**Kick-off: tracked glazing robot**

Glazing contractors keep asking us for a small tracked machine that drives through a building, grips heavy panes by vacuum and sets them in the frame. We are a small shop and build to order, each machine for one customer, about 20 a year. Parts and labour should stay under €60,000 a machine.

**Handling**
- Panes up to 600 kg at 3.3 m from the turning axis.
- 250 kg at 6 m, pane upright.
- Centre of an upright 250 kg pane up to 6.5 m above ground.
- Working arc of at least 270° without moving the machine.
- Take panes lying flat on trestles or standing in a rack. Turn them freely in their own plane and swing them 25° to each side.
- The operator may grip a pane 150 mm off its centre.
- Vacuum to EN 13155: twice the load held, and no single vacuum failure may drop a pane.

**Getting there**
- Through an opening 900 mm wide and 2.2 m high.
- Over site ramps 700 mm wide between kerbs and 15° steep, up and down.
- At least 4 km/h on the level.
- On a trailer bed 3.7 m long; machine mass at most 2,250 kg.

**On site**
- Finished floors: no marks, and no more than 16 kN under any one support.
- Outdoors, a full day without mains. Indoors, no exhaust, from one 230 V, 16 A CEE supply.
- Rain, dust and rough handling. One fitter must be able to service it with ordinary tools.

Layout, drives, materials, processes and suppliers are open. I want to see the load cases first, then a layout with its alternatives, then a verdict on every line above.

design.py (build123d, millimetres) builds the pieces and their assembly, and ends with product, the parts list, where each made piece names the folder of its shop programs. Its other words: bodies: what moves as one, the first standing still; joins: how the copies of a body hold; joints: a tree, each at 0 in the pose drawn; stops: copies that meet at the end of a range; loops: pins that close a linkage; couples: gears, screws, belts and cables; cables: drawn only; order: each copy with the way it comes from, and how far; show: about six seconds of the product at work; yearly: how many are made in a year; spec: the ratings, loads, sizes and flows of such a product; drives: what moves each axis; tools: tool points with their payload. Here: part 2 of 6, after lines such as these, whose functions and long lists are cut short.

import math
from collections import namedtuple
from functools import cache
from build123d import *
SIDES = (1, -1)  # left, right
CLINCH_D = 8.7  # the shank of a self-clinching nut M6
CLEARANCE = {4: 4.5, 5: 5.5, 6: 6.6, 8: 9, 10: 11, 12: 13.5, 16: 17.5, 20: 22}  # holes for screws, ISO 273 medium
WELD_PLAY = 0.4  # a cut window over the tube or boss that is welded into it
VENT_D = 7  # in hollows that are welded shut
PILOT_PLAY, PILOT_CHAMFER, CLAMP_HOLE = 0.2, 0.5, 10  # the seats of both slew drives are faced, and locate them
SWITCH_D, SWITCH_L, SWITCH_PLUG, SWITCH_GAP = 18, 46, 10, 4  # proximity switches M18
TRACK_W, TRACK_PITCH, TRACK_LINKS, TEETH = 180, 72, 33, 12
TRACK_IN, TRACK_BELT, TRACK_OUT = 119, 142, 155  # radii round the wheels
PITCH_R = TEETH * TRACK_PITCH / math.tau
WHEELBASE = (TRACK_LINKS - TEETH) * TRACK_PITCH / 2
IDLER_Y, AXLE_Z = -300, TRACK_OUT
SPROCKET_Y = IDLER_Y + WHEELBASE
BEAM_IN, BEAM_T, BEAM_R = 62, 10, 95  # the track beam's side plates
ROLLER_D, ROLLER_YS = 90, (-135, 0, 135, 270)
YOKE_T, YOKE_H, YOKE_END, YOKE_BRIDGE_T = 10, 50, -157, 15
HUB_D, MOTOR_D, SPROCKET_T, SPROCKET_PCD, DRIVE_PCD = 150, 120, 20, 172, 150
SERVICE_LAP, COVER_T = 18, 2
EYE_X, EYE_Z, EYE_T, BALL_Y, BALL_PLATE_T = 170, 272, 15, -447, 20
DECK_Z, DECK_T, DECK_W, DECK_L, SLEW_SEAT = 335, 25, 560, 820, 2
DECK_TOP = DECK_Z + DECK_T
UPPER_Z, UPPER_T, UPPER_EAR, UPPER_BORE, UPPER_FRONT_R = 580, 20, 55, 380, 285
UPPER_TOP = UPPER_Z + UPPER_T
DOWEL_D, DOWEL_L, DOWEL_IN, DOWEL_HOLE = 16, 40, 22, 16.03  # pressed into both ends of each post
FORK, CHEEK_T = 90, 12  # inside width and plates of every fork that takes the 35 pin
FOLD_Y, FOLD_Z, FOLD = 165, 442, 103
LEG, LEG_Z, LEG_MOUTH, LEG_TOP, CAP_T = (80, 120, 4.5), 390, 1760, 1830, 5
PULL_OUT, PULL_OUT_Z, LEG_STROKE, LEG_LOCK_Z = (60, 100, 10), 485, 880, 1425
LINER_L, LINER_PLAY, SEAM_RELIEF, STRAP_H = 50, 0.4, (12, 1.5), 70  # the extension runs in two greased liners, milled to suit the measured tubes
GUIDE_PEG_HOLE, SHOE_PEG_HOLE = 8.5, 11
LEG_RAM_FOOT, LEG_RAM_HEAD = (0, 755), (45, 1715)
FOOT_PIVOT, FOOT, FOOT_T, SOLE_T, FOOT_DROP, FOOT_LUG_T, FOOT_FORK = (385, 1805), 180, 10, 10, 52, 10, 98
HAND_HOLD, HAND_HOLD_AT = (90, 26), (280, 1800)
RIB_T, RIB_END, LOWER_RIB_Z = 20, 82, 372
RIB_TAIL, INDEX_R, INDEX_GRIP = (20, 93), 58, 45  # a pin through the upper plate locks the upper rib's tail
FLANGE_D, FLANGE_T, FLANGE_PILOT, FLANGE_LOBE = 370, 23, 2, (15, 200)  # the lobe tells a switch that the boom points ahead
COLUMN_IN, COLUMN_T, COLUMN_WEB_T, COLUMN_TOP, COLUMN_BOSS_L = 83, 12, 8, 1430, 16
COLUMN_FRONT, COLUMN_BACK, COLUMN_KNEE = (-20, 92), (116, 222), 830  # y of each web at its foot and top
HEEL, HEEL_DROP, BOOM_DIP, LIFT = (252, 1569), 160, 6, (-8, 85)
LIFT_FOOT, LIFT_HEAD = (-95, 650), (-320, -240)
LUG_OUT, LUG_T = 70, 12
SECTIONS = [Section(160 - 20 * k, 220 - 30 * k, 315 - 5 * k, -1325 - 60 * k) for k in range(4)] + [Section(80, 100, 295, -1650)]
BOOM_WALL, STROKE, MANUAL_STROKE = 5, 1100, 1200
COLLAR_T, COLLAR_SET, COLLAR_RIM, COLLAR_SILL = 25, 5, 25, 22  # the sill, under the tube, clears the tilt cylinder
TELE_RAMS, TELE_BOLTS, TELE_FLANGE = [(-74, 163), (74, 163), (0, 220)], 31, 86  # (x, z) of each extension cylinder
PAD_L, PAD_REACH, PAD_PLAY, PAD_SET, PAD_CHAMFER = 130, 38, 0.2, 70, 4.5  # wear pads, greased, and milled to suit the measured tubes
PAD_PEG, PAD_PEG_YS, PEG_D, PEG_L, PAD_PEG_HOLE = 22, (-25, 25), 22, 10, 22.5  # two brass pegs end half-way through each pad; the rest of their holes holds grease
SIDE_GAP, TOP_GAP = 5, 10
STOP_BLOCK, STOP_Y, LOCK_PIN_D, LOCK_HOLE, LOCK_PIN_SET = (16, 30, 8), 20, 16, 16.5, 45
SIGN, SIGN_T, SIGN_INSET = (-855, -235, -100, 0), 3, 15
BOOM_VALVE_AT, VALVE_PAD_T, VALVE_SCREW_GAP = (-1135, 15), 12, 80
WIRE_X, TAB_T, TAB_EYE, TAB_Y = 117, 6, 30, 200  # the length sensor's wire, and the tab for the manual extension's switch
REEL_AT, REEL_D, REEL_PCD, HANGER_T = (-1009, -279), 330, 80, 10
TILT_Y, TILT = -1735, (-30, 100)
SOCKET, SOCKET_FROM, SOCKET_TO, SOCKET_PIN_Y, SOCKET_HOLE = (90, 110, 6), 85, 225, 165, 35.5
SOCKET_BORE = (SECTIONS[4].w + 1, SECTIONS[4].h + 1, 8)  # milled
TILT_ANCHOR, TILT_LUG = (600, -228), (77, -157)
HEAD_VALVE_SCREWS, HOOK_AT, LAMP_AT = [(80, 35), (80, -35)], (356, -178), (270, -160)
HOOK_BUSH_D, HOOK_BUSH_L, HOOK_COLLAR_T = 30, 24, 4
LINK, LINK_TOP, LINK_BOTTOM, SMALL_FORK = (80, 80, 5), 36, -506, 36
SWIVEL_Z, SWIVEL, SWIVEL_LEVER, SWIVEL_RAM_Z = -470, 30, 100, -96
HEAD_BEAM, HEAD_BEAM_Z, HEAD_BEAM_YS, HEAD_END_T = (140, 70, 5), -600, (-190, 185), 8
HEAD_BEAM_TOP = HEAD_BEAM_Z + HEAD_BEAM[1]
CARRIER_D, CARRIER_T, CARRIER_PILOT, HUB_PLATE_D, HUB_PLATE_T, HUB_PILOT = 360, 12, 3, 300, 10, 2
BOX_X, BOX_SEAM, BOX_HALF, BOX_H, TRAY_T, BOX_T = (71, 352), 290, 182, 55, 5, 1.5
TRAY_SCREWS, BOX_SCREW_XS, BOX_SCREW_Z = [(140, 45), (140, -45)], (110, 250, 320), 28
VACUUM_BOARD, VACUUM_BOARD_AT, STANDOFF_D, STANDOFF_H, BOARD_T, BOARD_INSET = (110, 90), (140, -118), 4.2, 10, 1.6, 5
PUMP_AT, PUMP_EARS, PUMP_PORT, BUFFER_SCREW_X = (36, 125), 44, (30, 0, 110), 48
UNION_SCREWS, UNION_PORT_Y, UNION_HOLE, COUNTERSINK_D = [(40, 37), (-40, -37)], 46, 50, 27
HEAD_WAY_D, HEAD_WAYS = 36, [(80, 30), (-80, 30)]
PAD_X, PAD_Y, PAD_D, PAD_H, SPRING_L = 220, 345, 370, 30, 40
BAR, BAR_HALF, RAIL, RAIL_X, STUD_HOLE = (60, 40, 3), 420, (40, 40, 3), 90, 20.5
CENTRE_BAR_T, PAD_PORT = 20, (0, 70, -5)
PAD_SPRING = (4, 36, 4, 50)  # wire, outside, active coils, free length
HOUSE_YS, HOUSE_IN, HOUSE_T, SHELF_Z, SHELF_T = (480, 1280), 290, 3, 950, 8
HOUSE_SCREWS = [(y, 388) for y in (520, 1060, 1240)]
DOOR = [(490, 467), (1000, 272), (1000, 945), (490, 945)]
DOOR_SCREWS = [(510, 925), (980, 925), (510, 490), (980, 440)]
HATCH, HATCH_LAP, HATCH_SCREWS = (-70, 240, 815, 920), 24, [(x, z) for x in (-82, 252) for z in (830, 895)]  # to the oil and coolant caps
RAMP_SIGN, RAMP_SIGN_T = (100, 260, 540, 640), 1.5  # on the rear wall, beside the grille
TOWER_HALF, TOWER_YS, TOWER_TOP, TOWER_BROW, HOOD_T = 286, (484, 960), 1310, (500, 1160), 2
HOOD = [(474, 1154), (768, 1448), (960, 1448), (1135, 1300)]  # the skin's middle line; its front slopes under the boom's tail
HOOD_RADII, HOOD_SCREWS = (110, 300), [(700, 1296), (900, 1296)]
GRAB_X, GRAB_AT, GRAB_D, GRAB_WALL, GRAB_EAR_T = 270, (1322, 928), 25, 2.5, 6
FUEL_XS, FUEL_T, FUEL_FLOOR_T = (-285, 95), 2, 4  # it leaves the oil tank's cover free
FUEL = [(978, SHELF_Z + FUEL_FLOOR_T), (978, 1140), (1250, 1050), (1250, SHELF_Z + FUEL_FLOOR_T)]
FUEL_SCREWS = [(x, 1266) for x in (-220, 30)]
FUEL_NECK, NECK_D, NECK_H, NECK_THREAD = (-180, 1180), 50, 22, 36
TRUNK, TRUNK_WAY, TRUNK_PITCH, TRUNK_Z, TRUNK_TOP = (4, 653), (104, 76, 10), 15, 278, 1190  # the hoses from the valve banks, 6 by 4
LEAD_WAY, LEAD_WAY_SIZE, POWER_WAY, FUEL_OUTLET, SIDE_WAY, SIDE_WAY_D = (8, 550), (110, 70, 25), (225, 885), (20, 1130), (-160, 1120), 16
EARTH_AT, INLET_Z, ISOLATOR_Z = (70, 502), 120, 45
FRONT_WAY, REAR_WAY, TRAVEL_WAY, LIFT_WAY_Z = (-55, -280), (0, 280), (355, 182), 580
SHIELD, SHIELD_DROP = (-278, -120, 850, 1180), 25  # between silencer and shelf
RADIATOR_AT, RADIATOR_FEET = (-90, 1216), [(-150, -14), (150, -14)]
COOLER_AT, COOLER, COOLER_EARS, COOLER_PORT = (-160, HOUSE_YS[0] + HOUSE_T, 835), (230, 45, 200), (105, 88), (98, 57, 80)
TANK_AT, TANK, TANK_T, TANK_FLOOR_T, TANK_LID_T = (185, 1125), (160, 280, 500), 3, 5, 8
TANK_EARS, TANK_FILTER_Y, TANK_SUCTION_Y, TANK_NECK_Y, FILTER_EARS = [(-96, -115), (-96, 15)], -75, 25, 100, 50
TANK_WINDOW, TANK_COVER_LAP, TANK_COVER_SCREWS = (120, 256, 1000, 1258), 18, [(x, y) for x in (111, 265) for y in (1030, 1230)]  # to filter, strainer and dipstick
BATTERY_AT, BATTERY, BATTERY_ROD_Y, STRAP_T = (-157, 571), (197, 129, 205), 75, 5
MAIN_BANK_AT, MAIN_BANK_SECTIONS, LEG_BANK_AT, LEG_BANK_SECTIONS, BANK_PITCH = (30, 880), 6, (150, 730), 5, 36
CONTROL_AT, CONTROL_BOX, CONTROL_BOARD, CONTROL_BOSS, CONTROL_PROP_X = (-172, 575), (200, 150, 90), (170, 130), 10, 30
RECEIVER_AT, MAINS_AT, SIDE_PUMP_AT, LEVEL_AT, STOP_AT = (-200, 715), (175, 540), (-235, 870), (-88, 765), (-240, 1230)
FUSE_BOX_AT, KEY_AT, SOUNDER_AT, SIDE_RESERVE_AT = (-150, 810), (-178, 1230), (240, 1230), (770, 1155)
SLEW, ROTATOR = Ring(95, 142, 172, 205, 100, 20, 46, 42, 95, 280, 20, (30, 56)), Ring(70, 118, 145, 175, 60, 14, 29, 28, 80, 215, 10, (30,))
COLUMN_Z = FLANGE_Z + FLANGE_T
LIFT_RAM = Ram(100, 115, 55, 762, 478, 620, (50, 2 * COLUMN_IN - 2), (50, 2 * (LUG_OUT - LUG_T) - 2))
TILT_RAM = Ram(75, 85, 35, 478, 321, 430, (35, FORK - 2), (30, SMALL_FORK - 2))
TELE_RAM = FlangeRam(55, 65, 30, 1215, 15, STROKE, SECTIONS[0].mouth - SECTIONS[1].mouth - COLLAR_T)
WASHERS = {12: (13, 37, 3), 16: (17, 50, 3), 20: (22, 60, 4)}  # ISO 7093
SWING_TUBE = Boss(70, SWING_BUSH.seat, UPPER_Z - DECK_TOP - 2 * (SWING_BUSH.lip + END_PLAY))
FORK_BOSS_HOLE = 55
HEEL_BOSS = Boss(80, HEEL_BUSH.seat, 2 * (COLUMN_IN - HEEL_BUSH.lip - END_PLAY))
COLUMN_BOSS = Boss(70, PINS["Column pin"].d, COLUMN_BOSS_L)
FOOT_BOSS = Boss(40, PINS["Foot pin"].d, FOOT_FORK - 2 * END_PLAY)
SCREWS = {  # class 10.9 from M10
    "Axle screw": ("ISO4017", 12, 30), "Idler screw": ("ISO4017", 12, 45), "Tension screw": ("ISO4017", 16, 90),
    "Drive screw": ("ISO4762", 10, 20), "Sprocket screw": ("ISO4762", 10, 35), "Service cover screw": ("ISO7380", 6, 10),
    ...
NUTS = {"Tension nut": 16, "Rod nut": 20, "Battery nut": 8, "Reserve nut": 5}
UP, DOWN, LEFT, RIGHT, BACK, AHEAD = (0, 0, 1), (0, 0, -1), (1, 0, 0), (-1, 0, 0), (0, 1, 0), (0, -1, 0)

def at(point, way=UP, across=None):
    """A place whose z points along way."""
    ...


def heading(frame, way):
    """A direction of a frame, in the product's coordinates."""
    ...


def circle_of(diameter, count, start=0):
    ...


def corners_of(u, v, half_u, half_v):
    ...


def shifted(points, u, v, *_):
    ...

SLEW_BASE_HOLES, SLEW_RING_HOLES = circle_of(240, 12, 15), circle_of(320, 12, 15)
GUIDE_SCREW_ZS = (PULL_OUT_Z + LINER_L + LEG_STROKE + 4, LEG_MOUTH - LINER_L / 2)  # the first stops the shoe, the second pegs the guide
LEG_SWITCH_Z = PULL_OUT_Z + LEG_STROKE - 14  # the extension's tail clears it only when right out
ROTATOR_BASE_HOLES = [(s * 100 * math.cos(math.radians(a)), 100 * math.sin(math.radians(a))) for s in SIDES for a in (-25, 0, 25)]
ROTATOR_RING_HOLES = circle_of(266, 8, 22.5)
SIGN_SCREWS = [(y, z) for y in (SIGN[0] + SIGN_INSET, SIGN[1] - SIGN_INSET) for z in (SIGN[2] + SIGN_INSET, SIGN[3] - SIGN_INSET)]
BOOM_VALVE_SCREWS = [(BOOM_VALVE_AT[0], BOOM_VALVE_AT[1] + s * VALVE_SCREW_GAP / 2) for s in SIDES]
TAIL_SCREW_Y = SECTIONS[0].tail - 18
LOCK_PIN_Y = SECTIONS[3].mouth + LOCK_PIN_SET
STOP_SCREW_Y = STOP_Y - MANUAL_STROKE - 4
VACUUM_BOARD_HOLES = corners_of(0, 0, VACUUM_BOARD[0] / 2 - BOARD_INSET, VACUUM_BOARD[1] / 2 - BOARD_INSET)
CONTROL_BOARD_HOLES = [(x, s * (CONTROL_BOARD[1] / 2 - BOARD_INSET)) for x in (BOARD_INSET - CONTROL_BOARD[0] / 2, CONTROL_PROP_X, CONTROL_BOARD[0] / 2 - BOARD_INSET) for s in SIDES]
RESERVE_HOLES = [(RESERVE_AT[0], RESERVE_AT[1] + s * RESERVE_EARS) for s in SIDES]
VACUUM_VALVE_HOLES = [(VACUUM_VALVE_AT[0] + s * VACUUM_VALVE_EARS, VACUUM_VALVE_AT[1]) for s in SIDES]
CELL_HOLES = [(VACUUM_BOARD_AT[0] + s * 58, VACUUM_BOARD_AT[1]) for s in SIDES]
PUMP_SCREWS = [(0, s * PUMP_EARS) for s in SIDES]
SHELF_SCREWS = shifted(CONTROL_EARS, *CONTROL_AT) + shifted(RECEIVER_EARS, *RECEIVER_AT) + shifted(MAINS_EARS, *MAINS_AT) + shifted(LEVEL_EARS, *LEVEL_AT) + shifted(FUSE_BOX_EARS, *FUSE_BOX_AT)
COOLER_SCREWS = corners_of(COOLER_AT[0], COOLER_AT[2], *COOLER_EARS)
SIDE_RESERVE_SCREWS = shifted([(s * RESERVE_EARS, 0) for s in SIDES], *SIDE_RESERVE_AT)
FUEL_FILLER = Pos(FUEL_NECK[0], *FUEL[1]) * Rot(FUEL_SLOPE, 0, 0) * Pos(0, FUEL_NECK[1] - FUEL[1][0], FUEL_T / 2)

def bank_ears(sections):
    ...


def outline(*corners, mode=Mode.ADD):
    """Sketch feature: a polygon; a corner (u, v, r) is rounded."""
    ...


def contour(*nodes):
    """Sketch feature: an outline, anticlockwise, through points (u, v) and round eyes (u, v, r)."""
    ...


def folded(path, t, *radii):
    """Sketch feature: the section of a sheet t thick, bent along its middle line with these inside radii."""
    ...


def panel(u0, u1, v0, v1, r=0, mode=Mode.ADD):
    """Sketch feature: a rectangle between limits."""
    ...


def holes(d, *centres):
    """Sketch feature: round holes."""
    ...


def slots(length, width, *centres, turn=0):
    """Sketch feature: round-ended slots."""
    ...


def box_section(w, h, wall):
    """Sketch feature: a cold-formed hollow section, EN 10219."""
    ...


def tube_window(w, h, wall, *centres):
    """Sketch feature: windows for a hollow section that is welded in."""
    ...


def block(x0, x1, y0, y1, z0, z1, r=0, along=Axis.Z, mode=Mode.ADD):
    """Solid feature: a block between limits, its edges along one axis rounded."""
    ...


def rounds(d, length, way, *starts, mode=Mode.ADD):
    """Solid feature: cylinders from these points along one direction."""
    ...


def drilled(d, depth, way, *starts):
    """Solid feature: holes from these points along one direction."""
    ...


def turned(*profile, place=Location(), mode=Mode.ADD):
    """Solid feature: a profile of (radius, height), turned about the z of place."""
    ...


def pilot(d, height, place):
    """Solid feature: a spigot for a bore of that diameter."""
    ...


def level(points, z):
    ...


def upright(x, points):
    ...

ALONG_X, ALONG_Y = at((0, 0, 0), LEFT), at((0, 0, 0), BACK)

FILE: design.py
# ---------------------------------------------------------------- legs

def make_leg_cheek():
    throat, bottom = UPPER_EAR + 9, DECK_TOP + 6
    with BuildPart() as cheek:
        with BuildSketch(Plane.YZ):
            contour((-10, bottom), (110, bottom), (FOLD_Y, FOLD_Z, 48), (200, 615), (*LEG_RAM_FOOT, 42), (-10, UPPER_TOP + 10))
            panel(-60, throat, UPPER_Z - 6, UPPER_TOP + 10, 10, Mode.SUBTRACT)  # passes the upper plate
            holes(35, (FOLD_Y, FOLD_Z), LEG_RAM_FOOT)
        extrude(amount=CHEEK_T)
    return cheek.part


def make_lower_rib():
    with BuildPart() as rib:
        with BuildSketch():
            contour((0, 0, FORK / 2), (FORK / 2, RIB_END), (-FORK / 2, RIB_END))
            holes(SWING_TUBE.d + WELD_PLAY, (0, 0))
        extrude(amount=RIB_T)
    return rib.part


def make_upper_rib():
    half, reach = RIB_TAIL
    flank = [(half, -reach, half - 2), (half, -50, 10), (FORK / 2, -25), (FORK / 2, RIB_END)]
    with BuildPart() as rib:
        with BuildSketch():
            outline(*flank, *[(-x, *rest) for x, *rest in flank[::-1]])
            holes(SWING_TUBE.d + WELD_PLAY, (0, 0))
            holes(LOCK_HOLE, (0, -INDEX_R))
        extrude(amount=RIB_T)
    return rib.part


def make_leg_tube():
    with BuildPart() as tube:
        with BuildSketch(Plane.XY.offset(LEG_Z)):
            box_section(*LEG)
        extrude(amount=LEG_MOUTH - LEG_Z)
        drilled(FORK_BOSS_HOLE, LEG[0], LEFT, (-LEG[0] / 2, 0, FOLD_Z))
        drilled(LOCK_HOLE, LEG[0], LEFT, (-LEG[0] / 2, 0, LEG_LOCK_Z))
        drilled(SWITCH_D, LEG[0], LEFT, (-LEG[0] / 2, 0, LEG_SWITCH_Z))
        drilled(8, LEG[2], AHEAD, *[(0, LEG[1] / 2, z) for z in GUIDE_SCREW_ZS])
    return tube.part


def make_leg_extension():
    w = PULL_OUT[0]
    with BuildPart() as tube:
        with BuildSketch(Plane.XY.offset(PULL_OUT_Z)):
            box_section(*PULL_OUT)
        extrude(amount=LEG_TOP - PULL_OUT_Z)
        drilled(LOCK_HOLE, w, LEFT, (-w / 2, 0, LEG_LOCK_Z), (-w / 2, 0, LEG_LOCK_Z - LEG_STROKE))
        drilled(6, PULL_OUT[1], BACK, (0, -PULL_OUT[1] / 2, PULL_OUT_Z + LINER_L / 2))
    return tube.part


def liner(peg_hole):
    """A ring between leg tube and extension, relieved for the tube's seam."""
    (w, h, wall), (radius, depth) = LEG, SEAM_RELIEF
    wide, deep = w - 2 * wall - LINER_PLAY, h - 2 * wall - LINER_PLAY
    with BuildPart() as ring:
        with BuildSketch():
            RectangleRounded(wide, deep, wall + 1)
            RectangleRounded(PULL_OUT[0] + LINER_PLAY, PULL_OUT[1] + LINER_PLAY, 2 * PULL_OUT[2], mode=Mode.SUBTRACT)
            holes(2 * radius, *[(s * (wide / 2 + radius - depth), 0) for s in SIDES])
        extrude(amount=LINER_L)
        drilled(peg_hole, h, BACK, (0, -h / 2, LINER_L / 2))
    return ring.part


def make_leg_shoe():
    """Rides on the extension's tail, pegged by the heads of two screws."""
    return liner(SHOE_PEG_HOLE)


def make_leg_guide():
    """Lines the leg's mouth."""
    return liner(GUIDE_PEG_HOLE)


def make_leg_strap():
    """Bridges the head plates over the wall that the extension bears on."""
    with BuildPart() as strap:
        with BuildSketch(Plane.XZ):
            panel(-LEG[0] / 2, LEG[0] / 2, -STRAP_H, 0)
        extrude(amount=CHEEK_T)
    return strap.part


def make_leg_cap():
    with BuildPart() as cap:
        with BuildSketch():
            RectangleRounded(PULL_OUT[0] - PULL_OUT[2], PULL_OUT[1] - PULL_OUT[2], 1.5 * PULL_OUT[2])
        extrude(amount=CAP_T)
    return cap.part


def make_leg_head_plate():
    """The cylinder's lug, which also doubles the tube where the extension bears in it."""
    near, far, top = FOLD_Y - LEG[1] / 2 + 2 * LEG[2], FOLD_Y + LEG[1] / 2 - 2 * LEG[2], LEG_MOUTH - 4
    with BuildPart() as plate:
        with BuildSketch(Plane.YZ):
            contour((*LEG_RAM_HEAD, 38), (near, 1550), (FOLD_Y - 15, 1460), (FOLD_Y + 15, 1460), (far, 1550), (far, top), (near, top))
            holes(35, LEG_RAM_HEAD)
        extrude(amount=CHEEK_T)
    return plate.part


def make_foot_arm():
    with BuildPart() as arm:
        with BuildSketch(Plane.YZ):
            contour((120, LEG_MOUTH), (230, LEG_MOUTH), (280, 1766), (*FOOT_PIVOT, 30), (120, LEG_TOP - 8))
            holes(FOOT_BOSS.d + WELD_PLAY, FOOT_PIVOT)
            slots(*HAND_HOLD, HAND_HOLD_AT)
        extrude(amount=CHEEK_T)
    return arm.part


def make_foot_plate():
    with BuildPart() as plate:
        with BuildSketch():
            RectangleRounded(FOOT, FOOT, 20)
        extrude(amount=-FOOT_T)
    return plate.part


def make_foot_sole():
    with BuildPart() as sole:
        with BuildSketch():
            RectangleRounded(FOOT, FOOT, 20)
        extrude(amount=-SOLE_T)
    return sole.part


def make_foot_lug():
    with BuildPart() as lug:
        with BuildSketch(Plane.YZ):
            contour((-55, 0), (55, 0), (0, FOOT_DROP, 28))
            holes(25, (0, FOOT_DROP))
        extrude(amount=FOOT_LUG_T)
    return lug.part


# ---------------------------------------------------------------- column

def make_column_flange():
    with BuildPart() as flange:
        with BuildSketch():
            Circle(FLANGE_D / 2)
            panel(-FLANGE_LOBE[0], FLANGE_LOBE[0], 0, FLANGE_LOBE[1], 6)
            holes(CLEARANCE[16], *SLEW_RING_HOLES)
        extrude(amount=FLANGE_T)
        pilot(2 * SLEW.race, FLANGE_PILOT, at((0, 0, 0), DOWN))
        with BuildSketch(Plane.XY.offset(FLANGE_T)):
            panel(-55, 55, 5, 85, 30)  # hose way
        extrude(amount=-FLANGE_T - FLANGE_PILOT, mode=Mode.SUBTRACT)
        drilled(CLAMP_HOLE, FLANGE_T + FLANGE_PILOT, DOWN, *level(corners_of(0, 0, 60, 90), FLANGE_T))
    return flange.part


def make_column_side():
    with BuildPart() as side:
        with BuildSketch(Plane.YZ):
            contour((-145, COLUMN_Z), (COLUMN_BACK[0] + 16, COLUMN_Z), (COLUMN_BACK[0] + 16, COLUMN_KNEE), (COLUMN_BACK[1] + 22, COLUMN_TOP - 40), (*HEEL, 62),
                    (COLUMN_FRONT[1] - 14, COLUMN_TOP), (4, 800), (*LIFT_FOOT, 55))
            holes(COLUMN_BOSS.d + WELD_PLAY, LIFT_FOOT, HEEL)
        extrude(amount=COLUMN_T)
    return side.part


def make_column_front():
    length = math.hypot(COLUMN_FRONT[1] - COLUMN_FRONT[0], COLUMN_TOP - COLUMN_Z)
    with BuildPart() as web:
        with BuildSketch(Plane.XZ):
            panel(-COLUMN_IN, COLUMN_IN, 0, length - 25)  # clears the lugs of the lowered boom
            slots(140, 36, (0, LIFT_WAY_Z - COLUMN_Z))  # hoses to the lift cylinder
        extrude(amount=COLUMN_WEB_T)
    return web.part


def make_column_back():
    with BuildPart() as web:
        with BuildSketch(Plane.YZ):
            folded([(COLUMN_BACK[0], COLUMN_Z), (COLUMN_BACK[0], COLUMN_KNEE), (COLUMN_BACK[1], COLUMN_TOP)], COLUMN_WEB_T, 14)
        extrude(amount=COLUMN_IN, both=True)
    return web.part


# ---------------------------------------------------------------- boom

def boom_tube(k):
    """Solid feature: section k, with the tapped holes that peg its wear pads."""
    w, h, tail, mouth = SECTIONS[k]
    with BuildSketch(Plane.XZ.offset(-tail)) as section:
        box_section(w, h, BOOM_WALL)
    extrude(section.sketch, amount=tail - mouth)
    pegs = [(s * (w / 2 - PAD_PEG), tail - PAD_SET) for s in SIDES if k > 0] + [(s * (SECTIONS[k + 1].w / 2 - PAD_PEG), mouth + PAD_SET) for s in SIDES if k < 4]
    drilled(PEG_D, h, UP, *[(x, y + step, -h / 2) for x, y in pegs for step in PAD_PEG_YS])


def make_outer_boom():
    w, h = SECTIONS[0][:2]
    with BuildPart() as boom:
        boom_tube(0)
        drilled(5, w, LEFT, *upright(-w / 2, SIGN_SCREWS))
        drilled(5, h, UP, (0, TAIL_SCREW_Y, -h / 2))
    return boom.part


def make_first_extension():
    with BuildPart() as boom:
        boom_tube(1)
    return boom.part


def make_second_extension():
    with BuildPart() as boom:
        boom_tube(2)
    return boom.part


def make_third_extension():
    w, h = SECTIONS[3][:2]
    with BuildPart() as boom:
        boom_tube(3)
        drilled(LOCK_HOLE, w, LEFT, (-w / 2, LOCK_PIN_Y, 0))
        drilled(8, BOOM_WALL, DOWN, (0, STOP_SCREW_Y, h / 2))
    return boom.part


def make_manual_extension():
    w = SECTIONS[4].w
    with BuildPart() as boom:
        boom_tube(4)
        drilled(LOCK_HOLE, w, LEFT, (-w / 2, LOCK_PIN_Y, 0), (-w / 2, LOCK_PIN_Y + MANUAL_STROKE, 0))
        drilled(SOCKET_HOLE, w, LEFT, (-w / 2, TILT_Y + SOCKET_PIN_Y, 0))
    return boom.part


def collar(k, *horn):
    """The plate round the mouth of section k. Its horn carries cylinder k, takes the rod of the one before, and is open where the next ones slide past with their pipes."""
    w, h = SECTIONS[k][:2]
    x, z = w / 2 + COLLAR_RIM, h / 2 + COLLAR_RIM
    with BuildPart() as part:
        with BuildSketch(Plane.XZ):
            outline((-x, -h / 2 - COLLAR_SILL, 25), (x, -h / 2 - COLLAR_SILL, 25), (x, z - 45), *horn, (-x, z - 45))
            tube_window(w, h, BOOM_WALL, (0, 0))
            if k < 3:
                holes(TELE_RAM.tube + 1.5, *TELE_RAMS[k:k + 2])
                holes(10, *corners_of(*TELE_RAMS[k], TELE_BOLTS, TELE_BOLTS))
            if k > 0:
                holes(CLEARANCE[20], TELE_RAMS[k - 1])
        extrude(amount=-COLLAR_T)
    return part.part


def make_outer_collar():
    return collar(0, (118, 120), (118, 146, 4), (-14, 146, 14), (-34, 207, 4), (-118, 207, 14), (-118, 120))


def make_first_collar():
    return collar(1, (118, 120), (118, 207, 14), (34, 207, 4), (28, 184, 10), (-28, 184, 10), (-45, 198, 10), (-104, 198, 22), (-104, 120))


def make_second_collar():
    return collar(2, (104, 120), (104, 192, 25), (44, 220), (44, 264, 14), (-44, 264, 14), (-44, 125, 20))


def make_third_collar():
    return collar(3, (72, 95, 20), (48, 145), (34, 254, 25), (-34, 254, 25), (-48, 145), (-72, 95, 20))


def make_wear_pad():
    x, z = SIDE_GAP - PAD_PLAY, TOP_GAP - PAD_PLAY
    with BuildPart() as pad:
        with BuildSketch(Plane.XZ):
            outline((-PAD_REACH, PAD_PLAY), (PAD_PLAY, PAD_PLAY), (PAD_PLAY, -PAD_REACH), (x, -PAD_REACH), (x, z - PAD_CHAMFER), (x - PAD_CHAMFER, z), (-PAD_REACH, z))
        extrude(amount=PAD_L / 2, both=True)
        drilled(PAD_PEG_HOLE, TOP_GAP, UP, *[(-PAD_PEG, y, 0) for y in PAD_PEG_YS])
    return pad.part


def make_stop_block():
    with BuildPart() as stop:
        with BuildSketch():
            panel(-STOP_BLOCK[0] / 2, STOP_BLOCK[0] / 2, 0, STOP_BLOCK[1])
        extrude(amount=STOP_BLOCK[2])
    return stop.part


def make_boom_lug():
    belly = -SECTIONS[0].h / 2
    with BuildPart() as lug:
        with BuildSketch(Plane.YZ):
            contour((90, belly), (-560, belly), (*LIFT_HEAD, 55), (0, -HEEL_DROP, 58))
            holes(50, LIFT_HEAD)
            holes(HEEL_BOSS.d + WELD_PLAY, (0, -HEEL_DROP))
        extrude(amount=LUG_T)
    return lug.part


def make_reel_hanger():
    belly = -SECTIONS[0].h / 2
    with BuildPart() as hanger:
        with BuildSketch(Plane.YZ):
            contour((REEL_AT[0] + 75, belly), (REEL_AT[0] - 75, belly), (*REEL_AT, 58))
            holes(CLEARANCE[8], *shifted(circle_of(REEL_PCD, 4, 45), *REEL_AT))
            holes(36, REEL_AT)
        extrude(amount=HANGER_T)
    return hanger.part


def make_valve_pad():
    with BuildPart() as pad:
        with BuildSketch(Plane.YZ):
            with Locations(BOOM_VALVE_AT):
                RectangleRounded(60, VALVE_SCREW_GAP + 50, 8)
            holes(8, *BOOM_VALVE_SCREWS)
        extrude(amount=-VALVE_PAD_T)
    return pad.part


def make_name_plate():
    with BuildPart() as plate:
        with BuildSketch(Plane.YZ):
            panel(*SIGN, 6)
            holes(CLEARANCE[5], *SIGN_SCREWS)
        extrude(amount=SIGN_T)
    return plate.part


def make_tail_cover():
    w, h, tail, _ = SECTIONS[0]
    y, z = tail + 5, (h + SIGN_T) / 2
    with BuildPart() as cover:
        with BuildSketch(Plane.YZ):
            folded([(tail - 34, z), (y, z), (y, -z), (tail - 34, -z)], SIGN_T, 3)
        extrude(amount=w / 2 - 4, both=True)
        drilled(CLEARANCE[5], h + 2 * SIGN_T, UP, (0, TAIL_SCREW_Y, -h / 2 - SIGN_T))
    return cover.part


# ---------------------------------------------------------------- head

def make_adapter_socket():
    with BuildPart() as socket:
        with BuildSketch(Plane.XZ.offset(-SOCKET_TO)):
            box_section(*SOCKET)
            RectangleRounded(*SOCKET_BORE, mode=Mode.SUBTRACT)
        extrude(amount=SOCKET_TO - SOCKET_FROM)
        drilled(SOCKET_HOLE, SOCKET[0], LEFT, (-SOCKET[0] / 2, SOCKET_PIN_Y, 0))
    return socket.part


def make_adapter_plate():
    back = SECTIONS[3].mouth - TILT_Y  # bears on the third extension's mouth
    with BuildPart() as plate:
        with BuildSketch(Plane.YZ):
            contour((0, 0, 48), (70, -44), (SOCKET_FROM, -58), (150, -70), (170, -195), (*TILT_ANCHOR, 42), (440, -146), (back + 20, -98), (back, -92), (back, 62), (60, 62))
            holes(35, (0, 0), (SOCKET_PIN_Y, 0), TILT_ANCHOR)
            holes(8, *HEAD_VALVE_SCREWS)
            holes(12, HOOK_AT)
            holes(10, LAMP_AT)
        extrude(amount=CHEEK_T)
    return plate.part


def make_switch_tab():
    with BuildPart() as tab:
        with BuildSketch(Plane.XZ):
            contour((-25, 0), (25, 0), (0, TAB_EYE, 18))
            holes(SWITCH_D, (0, TAB_EYE))
        extrude(amount=-TAB_T)
    return tab.part


def make_drop_link():
    with BuildPart() as link:
        with BuildSketch(Plane.XY.offset(LINK_BOTTOM)):
            box_section(*LINK)
        extrude(amount=LINK_TOP - LINK_BOTTOM)
        drilled(FORK_BOSS_HOLE, LINK[0], LEFT, (-LINK[0] / 2, 0, 0))
        drilled(FORK_BOSS_HOLE, LINK[1], BACK, (0, -LINK[1] / 2, SWIVEL_Z))
    return link.part


def make_link_cap():
    with BuildPart() as cap:
        with BuildSketch():
            RectangleRounded(LINK[0] - LINK[2], LINK[1] - LINK[2], 1.5 * LINK[2])
        extrude(amount=CAP_T)
    return cap.part


def make_tilt_lug():
    with BuildPart() as lug:
        with BuildSketch(Plane.YZ):
            contour((LINK[1] / 2, -80), (LINK[1] / 2, -260), (*TILT_LUG, 32))
            holes(30, TILT_LUG)
        extrude(amount=CHEEK_T)
    return lug.part


def make_swivel_lug():
    with BuildPart() as lug:
        with BuildSketch(Plane.XZ):
            contour((LINK[0] / 2, SWIVEL_RAM_Z + 24), (LINK[0] / 2, SWIVEL_RAM_Z - 28), (SWIVEL_LEVER, SWIVEL_RAM_Z, 27))
            holes(30, (SWIVEL_LEVER, SWIVEL_RAM_Z))
        extrude(amount=-CHEEK_T)
    return lug.part


def make_head_beam():
    w, h, wall = HEAD_BEAM
    with BuildPart() as beam:
        with BuildSketch(Plane.XZ.offset(-HEAD_BEAM_YS[1])):
            with Locations((0, h / 2)):
                box_section(*HEAD_BEAM)
        extrude(amount=HEAD_BEAM_YS[1] - HEAD_BEAM_YS[0])
        drilled(UNION_HOLE, wall, UP, (0, 0, 0))  # the vacuum union
        drilled(HEAD_WAY_D, w, LEFT, *upright(-w / 2, HEAD_WAYS))  # hoses and leads into the boxes
        drilled(5, wall, DOWN, *[p for s in SIDES for p in level(shifted(PUMP_SCREWS, s * PUMP_AT[0], PUMP_AT[1]), h)])
    return beam.part


def make_head_end_plate():
    w, h, wall = HEAD_BEAM
    with BuildPart() as plate:
        with BuildSketch(Plane.XZ):
            RectangleRounded(w - wall, h - wall, 1.5 * wall)
            holes(8, *[(s * BUFFER_SCREW_X, -16) for s in SIDES])
        extrude(amount=HEAD_END_T)
    return plate.part


def make_swivel_cheek():
    half = HEAD_BEAM[0] / 2 - 2 * HEAD_BEAM[2]
    with BuildPart() as cheek:
        with BuildSketch(Plane.XZ):
            contour((-half, HEAD_BEAM_TOP), (half, HEAD_BEAM_TOP), (SWIVEL_LEVER, SWIVEL_Z, 36), (0, SWIVEL_Z, 42))
            holes(35, (0, SWIVEL_Z), (SWIVEL_LEVER, SWIVEL_Z))
        extrude(amount=-CHEEK_T)
    return cheek.part


def make_carrier_plate():
    with BuildPart() as plate:
        with BuildSketch():
            Circle(CARRIER_D / 2)
            holes(8, *[(s * x, s * y) for s in SIDES for x, y in TRAY_SCREWS])
            holes(14, *[(s * x, s * y) for s in SIDES for x, y in (VACUUM_VALVE_HOLES[1], CELL_HOLES[1])])  # room for the tips of the trays' inner screws
        extrude(amount=-CARRIER_T)
        pilot(2 * ROTATOR.bore, CARRIER_PILOT, at((0, 0, -CARRIER_T), DOWN))
        with BuildSketch():
            RectangleRounded(44.4, 36.4, 14)  # keys the vacuum union
        extrude(amount=-CARRIER_T - CARRIER_PILOT, mode=Mode.SUBTRACT)
        drilled(CLAMP_HOLE, CARRIER_T + CARRIER_PILOT, DOWN, *level(corners_of(0, 0, 36, 36), 0))
        with Locations(*level(ROTATOR_BASE_HOLES, 0)):
            CounterSinkHole(CLEARANCE[12] / 2, COUNTERSINK_D / 2, counter_sink_angle=90)
    return plate.part


def make_head_tray():
    edge = BOX_HALF - BOX_T - TRAY_T / 2
    with BuildPart() as tray:
        with BuildSketch(Plane.YZ.offset(BOX_X[0])):
            folded([(-edge, BOX_H - 12), (-edge, TRAY_T / 2), (edge, TRAY_T / 2), (edge, BOX_H - 12)], TRAY_T, 6)
        extrude(amount=BOX_X[1] - BOX_X[0] - BOX_T - 0.5)
        drilled(CLEARANCE[8], TRAY_T, UP, *level(TRAY_SCREWS, 0))
        drilled(5, TRAY_T, UP, *level(RESERVE_HOLES + VACUUM_VALVE_HOLES + CELL_HOLES, 0))
        drilled(STANDOFF_D, TRAY_T, UP, *level(shifted(VACUUM_BOARD_HOLES, *VACUUM_BOARD_AT), 0))
        drilled(5, 2 * BOX_HALF, BACK, *[(x, -BOX_HALF, BOX_SCREW_Z) for x in BOX_SCREW_XS])
    return tray.part


def box_cover(x0, x1, *screw_xs):
    """Solid feature: a length of the channel over a tray."""
    edge, top = BOX_HALF - BOX_T / 2, BOX_H - BOX_T / 2
    with BuildSketch(Plane.YZ.offset(x0)) as section:
        folded([(-edge, 0), (-edge, top), (edge, top), (edge, 0)], BOX_T, 2)
    extrude(section.sketch, amount=x1 - x0)
    drilled(CLEARANCE[5], 2 * BOX_HALF, BACK, *[(x, -BOX_HALF, BOX_SCREW_Z) for x in screw_xs])


def make_head_box():
    with BuildPart() as box:
        box_cover(BOX_X[0], BOX_SEAM - 1, *BOX_SCREW_XS[:2])
    return box.part


def make_box_end():
    top, relief = BOX_H - BOX_T / 2, BOX_T + 2
    with BuildPart() as end:
        box_cover(BOX_SEAM, BOX_X[1] - relief, *BOX_SCREW_XS[2:])
        with BuildSketch(Plane.XZ):
            folded([(BOX_X[1] - 20, top), (BOX_X[1] - BOX_T / 2, top), (BOX_X[1] - BOX_T / 2, 0)], BOX_T, 2)
        extrude(amount=BOX_HALF - relief - 1, both=True)
    return end.part


def make_hub_plate():
    with BuildPart() as plate:
        with BuildSketch():
            Circle(HUB_PLATE_D / 2)
            holes(CLEARANCE[10], *ROTATOR_RING_HOLES)
        extrude(amount=HUB_PLATE_T)
        pilot(2 * ROTATOR.race, HUB_PILOT, Pos(0, 0, HUB_PLATE_T))
        with BuildSketch(), Locations(*[(0, s * UNION_PORT_Y) for s in SIDES]):
            SlotOverall(50, 16)
        extrude(amount=HUB_PLATE_T + HUB_PILOT, mode=Mode.SUBTRACT)
        drilled(34, HUB_PLATE_T + HUB_PILOT, UP, (0, 0, 0))
        drilled(CLEARANCE[6], HUB_PLATE_T + HUB_PILOT, UP, *level(UNION_SCREWS, 0))
    return plate.part


def make_pad_bar():
    with BuildPart() as bar:
        with BuildSketch(Plane.YZ):
            box_section(*BAR)
        extrude(amount=BAR_HALF, both=True)
        drilled(STUD_HOLE, BAR[1], UP, *[(s * PAD_X, 0, -BAR[1] / 2) for s in SIDES])
    return bar.part


def make_bar_cap():
    with BuildPart() as cap:
        with BuildSketch(Plane.YZ):
            RectangleRounded(BAR[0] - BAR[2], BAR[1] - BAR[2], 1.5 * BAR[2])
        extrude(amount=BAR[2])
    return cap.part


def make_centre_bar():
    """Lies low between the rails: its stud has the springs' whole travel under the union, and a spanner reaches the head."""
    with BuildPart() as bar:
        with BuildSketch():
            Rectangle(2 * RAIL_X - RAIL[0], BAR[0])
            holes(STUD_HOLE, (0, 0))
        extrude(amount=CENTRE_BAR_T)
    return bar.part


def make_pad_rail():
    with BuildPart() as rail:
        with BuildSketch(Plane.XZ):
            box_section(*RAIL)
        extrude(amount=PAD_Y - BAR[0] / 2, both=True)
        drilled(VENT_D, RAIL[2], UP, (0, 100, -RAIL[1] / 2))
    return rail.part


def make_pad_spring():
    wire, outside = PAD_SPRING[:2]
    with BuildPart() as spring:
        with BuildSketch():
            Circle(outside / 2)
            holes(outside - 2 * wire, (0, 0))
        extrude(amount=SPRING_L)
    return spring.part


def circuit_board(size, mounting):
    with BuildPart() as board:
        with BuildSketch():
            Rectangle(*size)
            holes(3.2, *mounting)
        extrude(amount=BOARD_T)
    return board.part


def make_vacuum_board():
    return circuit_board(VACUUM_BOARD, VACUUM_BOARD_HOLES)


def make_control_board():
    return circuit_board(CONTROL_BOARD, CONTROL_BOARD_HOLES)


# ---------------------------------------------------------------- housing and tanks

def make_housing_side():
    front, rear = HOUSE_YS
    with BuildPart() as side:
        with BuildSketch(Plane.YZ):
            outline((front, 322, 10), (720, 322), (1000, 265, 10), (rear, 290), (rear, SHELF_Z), (front, SHELF_Z))
            outline((530, 505, 20), (955, 425, 20), (955, 900, 20), (530, 900, 20), mode=Mode.SUBTRACT)  # behind the door
            holes(CLEARANCE[8], *HOUSE_SCREWS)
            holes(CLINCH_D, *DOOR_SCREWS)
        extrude(amount=HOUSE_T)
    return side.part


def make_housing_front():
    with BuildPart() as wall:
        with BuildSketch(Plane.XZ):
            panel(-HOUSE_IN, HOUSE_IN, DECK_Z + 1, SHELF_Z - SHELF_T)
            slots(160, 10, *[(22 * k, COOLER_AT[2]) for k in range(-11, 7)], turn=90)  # cooling air
            holes(CLEARANCE[6], *COOLER_SCREWS)
        extrude(amount=-HOUSE_T)
    return wall.part


def make_housing_rear():
    with BuildPart() as wall:
        with BuildSketch(Plane.XZ):
            panel(-HOUSE_IN, HOUSE_IN, 292, SHELF_Z - SHELF_T)
            slots(330, 10, *[(RADIATOR_AT[0], 440 + 20 * k) for k in range(18)])  # radiator grille
            panel(*HATCH, 15, Mode.SUBTRACT)
            holes(CLINCH_D, *HATCH_SCREWS)
        extrude(amount=HOUSE_T)
    return wall.part


def make_hatch():
    with BuildPart() as hatch:
        with BuildSketch(Plane.XZ):
            panel(HATCH[0] - HATCH_LAP, HATCH[1] + HATCH_LAP, HATCH[2] - HATCH_LAP / 2, HATCH[3] + HATCH_LAP / 2, 10)
            holes(CLEARANCE[6], *HATCH_SCREWS)
        extrude(amount=-COVER_T)
    return hatch.part

def make_ramp_plate():
    with BuildPart() as plate:
        with BuildSketch(Plane.XZ):
            panel(*RAMP_SIGN, 6)
        extrude(amount=-RAMP_SIGN_T)
    return plate.part


def make_shelf():
    with BuildPart() as shelf:
        with BuildSketch():
            panel(-HOUSE_IN, HOUSE_IN, *HOUSE_YS)
            with Locations(TRUNK):
                RectangleRounded(*TRUNK_WAY, mode=Mode.SUBTRACT)
            with Locations(LEAD_WAY):
                RectangleRounded(*LEAD_WAY_SIZE, mode=Mode.SUBTRACT)
            holes(90, POWER_WAY)
            holes(NECK_D + 20, FUEL_OUTLET)
            panel(*TANK_WINDOW, 20, Mode.SUBTRACT)
            holes(8, EARTH_AT, *FUEL_SCREWS, *shifted(bank_ears(MAIN_BANK_SECTIONS), *MAIN_BANK_AT), *shifted(bank_ears(LEG_BANK_SECTIONS), *LEG_BANK_AT))
            holes(6, *SHELF_SCREWS, *TANK_COVER_SCREWS)
            holes(5, *shifted(PUMP_SCREWS, *SIDE_PUMP_AT))
        extrude(amount=-SHELF_T)
    return shelf.part


def make_tank_cover():
    x0, x1, y0, y1 = TANK_WINDOW
    with BuildPart() as cover:
        with BuildSketch():
            panel(x0 - TANK_COVER_LAP, x1 + TANK_COVER_LAP, y0 - TANK_COVER_LAP, y1 + TANK_COVER_LAP, 10)
            holes(CLEARANCE[6], *TANK_COVER_SCREWS)
        extrude(amount=COVER_T)
    return cover.part


def make_heat_shield():
    x0, x1, y0, y1 = SHIELD
    with BuildPart() as shield:
        with BuildSketch(Plane.XZ.offset(-y1)):
            folded([(x0, 0), (x0, -SHIELD_DROP), (x1, -SHIELD_DROP), (x1, 0)], HOUSE_T, 3)
        extrude(amount=y1 - y0)
    return shield.part


def make_tower():
    x, y = TOWER_HALF - HOUSE_T / 2, TOWER_YS[0] + HOUSE_T / 2
    with BuildPart() as tower:
        with BuildSketch(Plane.XY.offset(SHELF_Z)):
            folded([(-x, TOWER_YS[1]), (-x, y), (x, y), (x, TOWER_YS[1])], HOUSE_T, 5)
        extrude(amount=TOWER_TOP - SHELF_Z)
        with BuildSketch(Plane.YZ):
            outline((HOUSE_YS[0], TOWER_BROW[1]), TOWER_BROW, (TOWER_BROW[0] + TOWER_TOP - TOWER_BROW[1], TOWER_TOP), (HOUSE_YS[0], TOWER_TOP))
        extrude(amount=TOWER_HALF, both=True, mode=Mode.SUBTRACT)
        drilled(CLEARANCE[5], HOUSE_T, LEFT, *upright(-TOWER_HALF, SIDE_RESERVE_SCREWS))
        drilled(CLINCH_D, 2 * TOWER_HALF, LEFT, *upright(-TOWER_HALF, HOOD_SCREWS))
        drilled(70, HOUSE_T, RIGHT, (TOWER_HALF, MAINS_AT[1] + 10, SHELF_Z + INLET_Z))  # mains inlet
        drilled(60, HOUSE_T, RIGHT, (TOWER_HALF, MAINS_AT[1] + 10, SHELF_Z + ISOLATOR_Z))  # isolator
        drilled(SIDE_WAY_D, HOUSE_T, BACK, (SIDE_WAY[0], TOWER_YS[0], SIDE_WAY[1]))  # hose to the side pad
    return tower.part


def make_tower_rear():
    with BuildPart() as wall:
        with BuildSketch(Plane.XZ):
            panel(HOUSE_T - TOWER_HALF, TOWER_HALF - HOUSE_T, SHELF_Z, TOWER_TOP)
            panel(-140, 200, 1150, 1280, 15, Mode.SUBTRACT)  # to reach the hand levers
            holes(22.5, STOP_AT, KEY_AT, SOUNDER_AT)
        extrude(amount=HOUSE_T)
    return wall.part


def make_hood_skin():
    with BuildPart() as skin:
        with BuildSketch(Plane.YZ):
            folded(HOOD, HOOD_T, *HOOD_RADII)
        extrude(amount=TOWER_HALF, both=True)
    return skin.part


def make_hood_side():
    (front, brow), (ridge, top), (crest, _), (rear, eave) = HOOD
    low, lap = TOWER_TOP - 30, 40
    with BuildPart() as side:
        with BuildSketch(Plane.YZ):
            outline((front - 1, brow + 1), (front - 1, brow - 20), (front + lap, brow - 20), (front + lap + low - brow + 20, low), (rear - 20, low, 10), (rear + 1, eave + 1),
                    (crest + 1, top + 1, HOOD_RADII[1] + HOOD_T), (ridge - 1, top + 1, HOOD_RADII[0] + HOOD_T))
            holes(CLEARANCE[6], *HOOD_SCREWS)
        extrude(amount=HOOD_T)
    return side.part


def make_door():
    with BuildPart() as door:
        with BuildSketch(Plane.YZ):
            outline(*[(*corner, 8) for corner in DOOR])
            holes(CLEARANCE[6], *DOOR_SCREWS)
        extrude(amount=COVER_T)
    return door.part


def make_grab_ear():
    with BuildPart() as ear:
        with BuildSketch(Plane.YZ):
            contour((HOUSE_YS[1], SHELF_Z - SHELF_T), (HOUSE_YS[1], 860), (*GRAB_AT, 20))
            holes(VENT_D, GRAB_AT)
        extrude(amount=GRAB_EAR_T)
    return ear.part


def make_grab_rail():
    with BuildPart() as rail:
        with BuildSketch(Plane.YZ):
            Circle(GRAB_D / 2)
            holes(GRAB_D - 2 * GRAB_WALL, (0, 0))
        extrude(amount=GRAB_X, both=True)
    return rail.part


def make_fuel_tank_shell():
    with BuildPart() as shell:
        with BuildSketch(Plane.YZ.offset(FUEL_XS[0] + FUEL_T)):
            folded(FUEL, FUEL_T, 4)
        extrude(amount=FUEL_XS[1] - FUEL_XS[0] - 2 * FUEL_T)
        drilled(NECK_THREAD + 2, FUEL_T, heading(FUEL_FILLER, DOWN), FUEL_FILLER.position)
    return shell.part


def make_fuel_tank_end():
    (front, low), (_, high), (rear, eave), _ = FUEL
    with BuildPart() as end:
        with BuildSketch(Plane.YZ):
            outline((front - 2, low), (rear + 2, low), (rear + 2, eave + 2, 6), (front - 2, high + 3, 6))
        extrude(amount=FUEL_T)
    return end.part


def make_fuel_tank_floor():
    with BuildPart() as floor:
        with BuildSketch():
            panel(FUEL_XS[0] - 3, FUEL_XS[1] + 3, FUEL[0][0] - 6, HOUSE_YS[1] - 2, 4)
            holes(CLEARANCE[8], *FUEL_SCREWS)
            holes(12, FUEL_OUTLET)
        extrude(amount=FUEL_FLOOR_T)
    return floor.part


def make_oil_tank_half():
    x, y = (TANK[0] - TANK_T) / 2, (TANK[1] - TANK_T) / 2
    with BuildPart() as half:
        with BuildSketch():
            folded([(-x - TANK_T / 2, y), (x, y), (x, TANK_T / 2 - y)], TANK_T, 5)
        extrude(amount=TANK[2])
    return half.part


def make_oil_tank_floor():
    with BuildPart() as floor:
        with BuildSketch():
            RectangleRounded(TANK[0] + 6, TANK[1] + 10, 4)
            with Locations(*shifted(TANK_EARS, 8, 0)):
                RectangleRounded(42, 30, 8)
            holes(CLEARANCE[8], *TANK_EARS)
            holes(NECK_THREAD - 2, (0, TANK_NECK_Y))  # drain
        extrude(amount=TANK_FLOOR_T)
    return floor.part


def make_oil_tank_lid():
    with BuildPart() as lid:
        with BuildSketch():
            RectangleRounded(TANK[0] + 6, TANK[1] + 10, 4)
            holes(68, (0, TANK_FILTER_Y))
            holes(42, (0, TANK_SUCTION_Y))
            holes(NECK_THREAD + 2, (0, TANK_NECK_Y))
            holes(8, *[(s * FILTER_EARS, y) for y in (TANK_FILTER_Y, TANK_SUCTION_Y) for s in SIDES])
        extrude(amount=TANK_LID_T)
    return lid.part


def make_battery_frame():
    with BuildPart() as frame:
        with BuildSketch():
            RectangleRounded(BATTERY[0] + 16, 2 * BATTERY_ROD_Y + 22, 8)
            RectangleRounded(BATTERY[0] + 0.6, BATTERY[1] + 0.6, 5, mode=Mode.SUBTRACT)
            holes(CLEARANCE[8], *[(0, s * BATTERY_ROD_Y) for s in SIDES])
        extrude(amount=STRAP_T)
    return frame.part


def make_battery_strap():
    with BuildPart() as strap:
        with BuildSketch():
            RectangleRounded(30, 2 * BATTERY_ROD_Y + 22, 6)
            holes(CLEARANCE[8], *[(0, s * BATTERY_ROD_Y) for s in SIDES])
        extrude(amount=STRAP_T)
    return strap.part


# ---------------------------------------------------------------- standard parts

HEXAGONS = {5: (8, 3.5, 4.7), 8: (13, 5.3, 6.8), 10: (16, 6.4, 8.4), 12: (18, 7.5, 10.8), 16: (24, 10, 14.8), 20: (30, 12.5, 18)}  # across flats, head, nut
CAP_HEADS = {4: 7, 5: 8.5, 6: 10, 8: 13, 10: 16, 16: 24}
DOMED_HEADS = {3: (5.6, 2.4), 5: (9.5, 2.75), 6: (10.5, 3.3), 8: (14, 4.4)}


def hexagon(flats, z0, z1, mode=Mode.ADD):
    """Solid feature: a hexagon along z."""
    with BuildSketch(Plane.XY.offset(z0)) as section:
        RegularPolygon(flats / 2, 6, major_radius=False)
    extrude(section.sketch, amount=z1 - z0, mode=mode)


@cache
def make_screw(name):
    norm, d, length = SCREWS[name]
    with BuildPart() as screw:
        rounds(d, length, DOWN, (0, 0, 0))
        if norm == "ISO4017":
            hexagon(HEXAGONS[d][0], 0, HEXAGONS[d][1])
        elif norm == "ISO4762":
            rounds(CAP_HEADS[d], d, UP, (0, 0, 0))
            hexagon(0.8 * d, 0.45 * d, d, Mode.SUBTRACT)
        elif norm in ("ISO7380", "ISO7045"):
            across, high = DOMED_HEADS[d]
            turned((0, 0), (across / 2, 0), (across / 2, 0.3 * high), (0.25 * across, high), (0, high))
            hexagon(0.6 * d, 0.3 * high, high, Mode.SUBTRACT)
        elif norm == "ISO10642":
            turned((0, 0), (0, -0.62 * d), (d / 2, -0.62 * d), (1.12 * d, 0))
            hexagon(0.66 * d, -0.4 * d, 0, Mode.SUBTRACT)
    return screw.part


@cache
def make_nut(name):
    d = NUTS[name]
    with BuildPart() as nut:
        hexagon(HEXAGONS[d][0], 0, HEXAGONS[d][2])
        drilled(d, HEXAGONS[d][2], UP, (0, 0, 0))
    return nut.part


@cache
def make_washer(d):
    bore, outside, t = WASHERS[d]
    with BuildPart() as washer:
        rounds(outside, t, UP, (0, 0, 0))
        drilled(bore, t, UP, (0, 0, 0))
    return washer.part


def make_grease_nipple():  # DIN 71412 A, M6
    with BuildPart() as nipple:
        turned((0, -4), (3, -4), (3, 3), (2.2, 4), (2.2, 6), (3.25, 8), (2, 10), (0, 10))
        hexagon(7, 0, 3)
    return nipple.part


def make_wear_pad_peg():  # DIN 906, M22 x 1.5
    with BuildPart() as peg:
        rounds(PEG_D, PEG_L, DOWN, (0, 0, 0))
        hexagon(10, -PEG_L / 2, 0, Mode.SUBTRACT)
    return peg.part


def make_post_dowel():  # ISO 2338
    r = DOWEL_D / 2
    with BuildPart() as dowel:
        turned((0, 0), (r - 1.6, 0), (r, 1.6), (r, DOWEL_L - 1.6), (r - 1.6, DOWEL_L), (0, DOWEL_L))
    return dowel.part


def make_drain_plug():  # DIN 908, M36 x 1.5
    with BuildPart() as plug:
        turned((0, -16), (NECK_THREAD / 2, -16), (NECK_THREAD / 2, 0), (22, 0), (22, 5), (0, 5))
        hexagon(19, -5, 5, Mode.SUBTRACT)
    return plug.part


def make_wire_anchor():  # spacer bolt, M8
    with BuildPart() as anchor:
        rounds(8, 10, DOWN, (0, 0, 0))
        hexagon(13, 0, WIRE_X - ADAPTER_OUT - 8)
        rounds(12, WIRE_X - ADAPTER_OUT + 6, UP, (0, 0, 0))
    return anchor.part


def make_standoff():
    with BuildPart() as standoff:
        rounds(STANDOFF_D, STANDOFF_H, UP, (0, 0, 0))
        drilled(3, STANDOFF_H, UP, (0, 0, 0))
    return standoff.part


def make_clinch_nut():
    with BuildPart() as nut:
        turned((3, -0.9), (CLINCH_D / 2, -0.9), (CLINCH_D / 2, 0), (5.5, 0), (5.5, 4), (3, 4))
    return nut.part


def make_tow_ball():  # ISO 1103, 50
    with BuildPart() as ball:
        turned((0, 1 - BALL_PLATE_T), (8, 1 - BALL_PLATE_T), (8, 0), (21, 0), (21, 8), (14, 14), (14, 55), (0, 55))
        with Locations((0, 0, 68)):
            Sphere(25)
    return ball.part


def make_lock_pin(grip):  # ball-lock pin, 16
    half = grip / 2
    with BuildPart() as lock:
        turned((0, -half - 12), (6, -half - 12), (LOCK_PIN_D / 2, -half - 9), (LOCK_PIN_D / 2, half), (10, half), (10, half + 10), (7, half + 14), (7, half + 32), (11, half + 36), (11, half + 44), (0, half + 46))
    return lock.part


def make_pad_stud():  # ISO 7379 shoulder screw, 20 x 80, M16
    shoulder = BAR[1] + SPRING_L
    with BuildPart() as stud:
        turned((0, -20), (8, -20), (8, 0), (10, 0), (10, shoulder), (15, shoulder), (15, shoulder + 14), (0, shoulder + 14))
        hexagon(10, shoulder + 6, shoulder + 14, Mode.SUBTRACT)
    return stud.part


def make_centre_stud():  # hexagon-head shoulder screw, 20 x 60, M16
    shoulder = CENTRE_BAR_T + SPRING_L
    with BuildPart() as stud:
        turned((0, -20), (8, -20), (8, 0), (10, 0), (10, shoulder), (0, shoulder))
        hexagon(27, shoulder, shoulder + 10)
    return stud.part


def make_hook_bush():
    """Clamped to the adapter by its screw; the hook swings on it."""
    r, t = HOOK_BUSH_D / 2, HOOK_COLLAR_T
    with BuildPart() as spool:
        turned((6.25, 0), (r + 9, 0), (r + 9, t), (r, t), (r, HOOK_BUSH_L - t), (r + 5, HOOK_BUSH_L - t), (r + 5, HOOK_BUSH_L), (6.25, HOOK_BUSH_L), place=ALONG_X)
    return spool.part


def make_hook():
    with BuildPart() as hook:
        with BuildSketch(Plane.YZ.offset(HOOK_COLLAR_T + 0.2)):
            contour((0, 0, 26), (24, -70, 14))
            with Locations((4, -105)):
                Circle(46)
            holes(46, (0, -100))
            outline((0, -100), (-58, -85), (-18, -45), (8, -66), mode=Mode.SUBTRACT)
            outline((-30, -96), (-26, -97), (0, -28), (-4, -27))  # latch, drawn shut
            holes(HOOK_BUSH_D + 0.2, (0, 0))
        extrude(amount=HOOK_BUSH_L - 2 * HOOK_COLLAR_T - 0.4)
    return hook.part


# ---------------------------------------------------------------- bought: undercarriage

def track_stations(offset):
    """Places on the line between the wheels' axles, one a link of the track: z points out of the loop."""
    bend, places = math.pi * PITCH_R, []
    for k in range(TRACK_LINKS):
        s = (k + offset) * TRACK_PITCH % (TRACK_LINKS * TRACK_PITCH)
        if s < bend:
            y, turn = SPROCKET_Y, s / PITCH_R
        elif s < bend + WHEELBASE:
            y, turn = SPROCKET_Y - (s - bend), math.pi
        elif s < 2 * bend + WHEELBASE:
            y, turn = IDLER_Y, (s - WHEELBASE) / PITCH_R
        else:
            y, turn = IDLER_Y + s - 2 * bend - WHEELBASE, 0
        places.append(Pos(0, y, 0) * Rot(-math.degrees(turn), 0, 0))
    return places


def make_track():
    with BuildPart() as tread:
        with BuildSketch(Plane.XY.offset(TRACK_BELT - 6)):
            outline((7, -14), (42, -14), (54, -24), (TRACK_W / 2 - 1, -24), (TRACK_W / 2 - 1, 16), (58, 16), (46, 26), (7, 26))
        extrude(amount=TRACK_OUT - TRACK_BELT + 6)
        rounds(2 * TRACK_OUT, TRACK_W, LEFT, (-TRACK_W / 2, 0, 0), mode=Mode.INTERSECT)
        mirror(about=Plane.YZ)
    with BuildPart() as guides:
        with BuildSketch(Plane.YZ.offset(16)):
            outline((-16, TRACK_IN + 3), (-8, TRACK_IN - 19), (8, TRACK_IN - 19), (16, TRACK_IN + 3))
        extrude(amount=16)
        mirror(about=Plane.YZ)
    with BuildPart() as track:
        with BuildSketch(Plane.YZ):
            with Locations(((IDLER_Y + SPROCKET_Y) / 2, 0)):
                SlotCenterToCenter(WHEELBASE, 2 * TRACK_BELT)
                SlotCenterToCenter(WHEELBASE, 2 * TRACK_IN, mode=Mode.SUBTRACT)
        extrude(amount=TRACK_W / 2, both=True)
        with Locations(*[place * Pos(0, 0, TRACK_IN + 6) for place in track_stations(0)]):
            Box(SPROCKET_T + 4, 38, 31, mode=Mode.SUBTRACT)  # pockets for the sprocket's teeth
        with Locations(*track_stations(0.5)):
            add(tread.part)
            add(guides.part)
    return track.part


def make_roller():
    r = ROLLER_D / 2
    with BuildPart() as roller:
        turned((12.55, -60), (r - 3, -60), (r, -57), (r, -36), (23, -34), (23, -14), (r, -13), (r, 13), (23, 14), (23, 34), (r, 36), (r, 57), (r - 3, 60), (12.55, 60), place=ALONG_X)
    return roller.part


def axle(d, half):
    with BuildPart() as part:
        rounds(d, 2 * half, LEFT, (-half, 0, 0))
        for s in SIDES:
            drilled(12, 28, (-s, 0, 0), (s * half, 0, 0))
    return part.part


def make_roller_axle():
    return axle(25, BEAM_IN)


def make_idler():
    with BuildPart() as idler:
        turned((15.05, -50), (40, -50), (40, -20), (46, -7), (92, -7), (98, -13), (TRACK_IN, -13), (TRACK_IN, 13), (98, 13), (92, 7), (46, 7), (40, 20), (40, 50), (15.05, 50), place=ALONG_X)
        drilled(30, 20, LEFT, *upright(-10, circle_of(138, 6)))
    return idler.part


def make_idler_axle():
    return axle(30, BEAM_IN - YOKE_T)


def make_travel_motor():
    """The fixed part of a travel drive, +x outward: motor case, brake, flange and spindle."""
    with BuildPart() as case:
        turned((0, -88), (52, -88), (MOTOR_D / 2, -82), (MOTOR_D / 2, -BEAM_IN), (86, -BEAM_IN), (86, -50), (45, -50), (45, 10), (10.1, 10), (10.1, -30), (36, -30), (36, -78), (0, -78), place=ALONG_X)
        drilled(10, 12, LEFT, *upright(-BEAM_IN, circle_of(DRIVE_PCD, 6)))
    return case.part


def make_travel_hub():
    r, flange = HUB_D / 2, -SPROCKET_T / 2
    with BuildPart() as hub:
        turned((45.1, -49), (r, -49), (r, flange - 15), (BEAM_R, flange - 15), (BEAM_R, flange), (r, flange), (r, 70), (r - 8, 78), (0, 78), (0, 62), (15, 62), (15, 11), (45.1, 11), place=ALONG_X)
        drilled(10, 15, RIGHT, *upright(flange, circle_of(SPROCKET_PCD, 6)))
        rounds(12, 4, LEFT, *upright(78, circle_of(108, 8)))
    return hub.part


def make_travel_rotor():
    """Cylinder block, shaft and sun wheel."""
    with BuildPart() as rotor:
        turned((0, -77.5), (35, -77.5), (35, -30.5), (10, -30.5), (10, 12), (14.5, 12), (14.5, 61), (0, 61), place=ALONG_X)
        drilled(12, 34, RIGHT, *upright(-30.5, circle_of(48, 9)))
    return rotor.part


# ---------------------------------------------------------------- bought: cylinders

def ram_floor(ram):
    """Where the bore begins, from the base eye."""
    return ram.base[0] + 12


def valve_face(ram):
    """The middle of the load-holding valve's outer face."""
    return 0, -ram.tube / 2 - 26, ram_floor(ram) + 63


def sensor_port(side):
    """The lift valve's ports for the pressure under and over the piston."""
    return Vector(valve_face(LIFT_RAM)) + Vector(22 * side, 13, 0)


def make_barrel(ram):
    """Barrel along +z from its eye, with gland and load-holding valve."""
    (pin_d, width), r, end = ram.base, ram.tube / 2, ram.barrel
    start, (_, face, valve) = ram_floor(ram) - 12, valve_face(ram)
    lip = 1 if ram is TILT_RAM else 3  # of the gland; the tilt cylinder's lies between the adapter plates
    with BuildPart() as barrel:
        turned((0, start), (r - 3, start), (r, start + 3), (r, end - 40), (r + lip, end - 38), (r + lip, end - 2), (r + lip - 2, end), (ram.rod / 2 + 0.05, end), (ram.rod / 2 + 0.05, end - 35),
               (ram.bore / 2, end - 35), (ram.bore / 2, ram_floor(ram)), (0, ram_floor(ram)))
        rounds(1.7 * pin_d, width, LEFT, (-width / 2, 0, 0))
        block(-min(width, ram.tube) / 2 + 4, min(width, ram.tube) / 2 - 4, -0.6 * pin_d, 0.6 * pin_d, 0, start + 1)
        block(-22, 22, face, -ram.bore / 2 - 1, valve - 35, valve + 35, 4, Axis.Y)
        rounds(10, end - start - 160, UP, (0, -r - 4, valve + 30))
        for side in SIDES * (ram is LIFT_RAM):
            drilled(12, 14, (-side, 0, 0), sensor_port(side))
        drilled(pin_d, width, LEFT, (-width / 2, 0, 0))
    return barrel.part
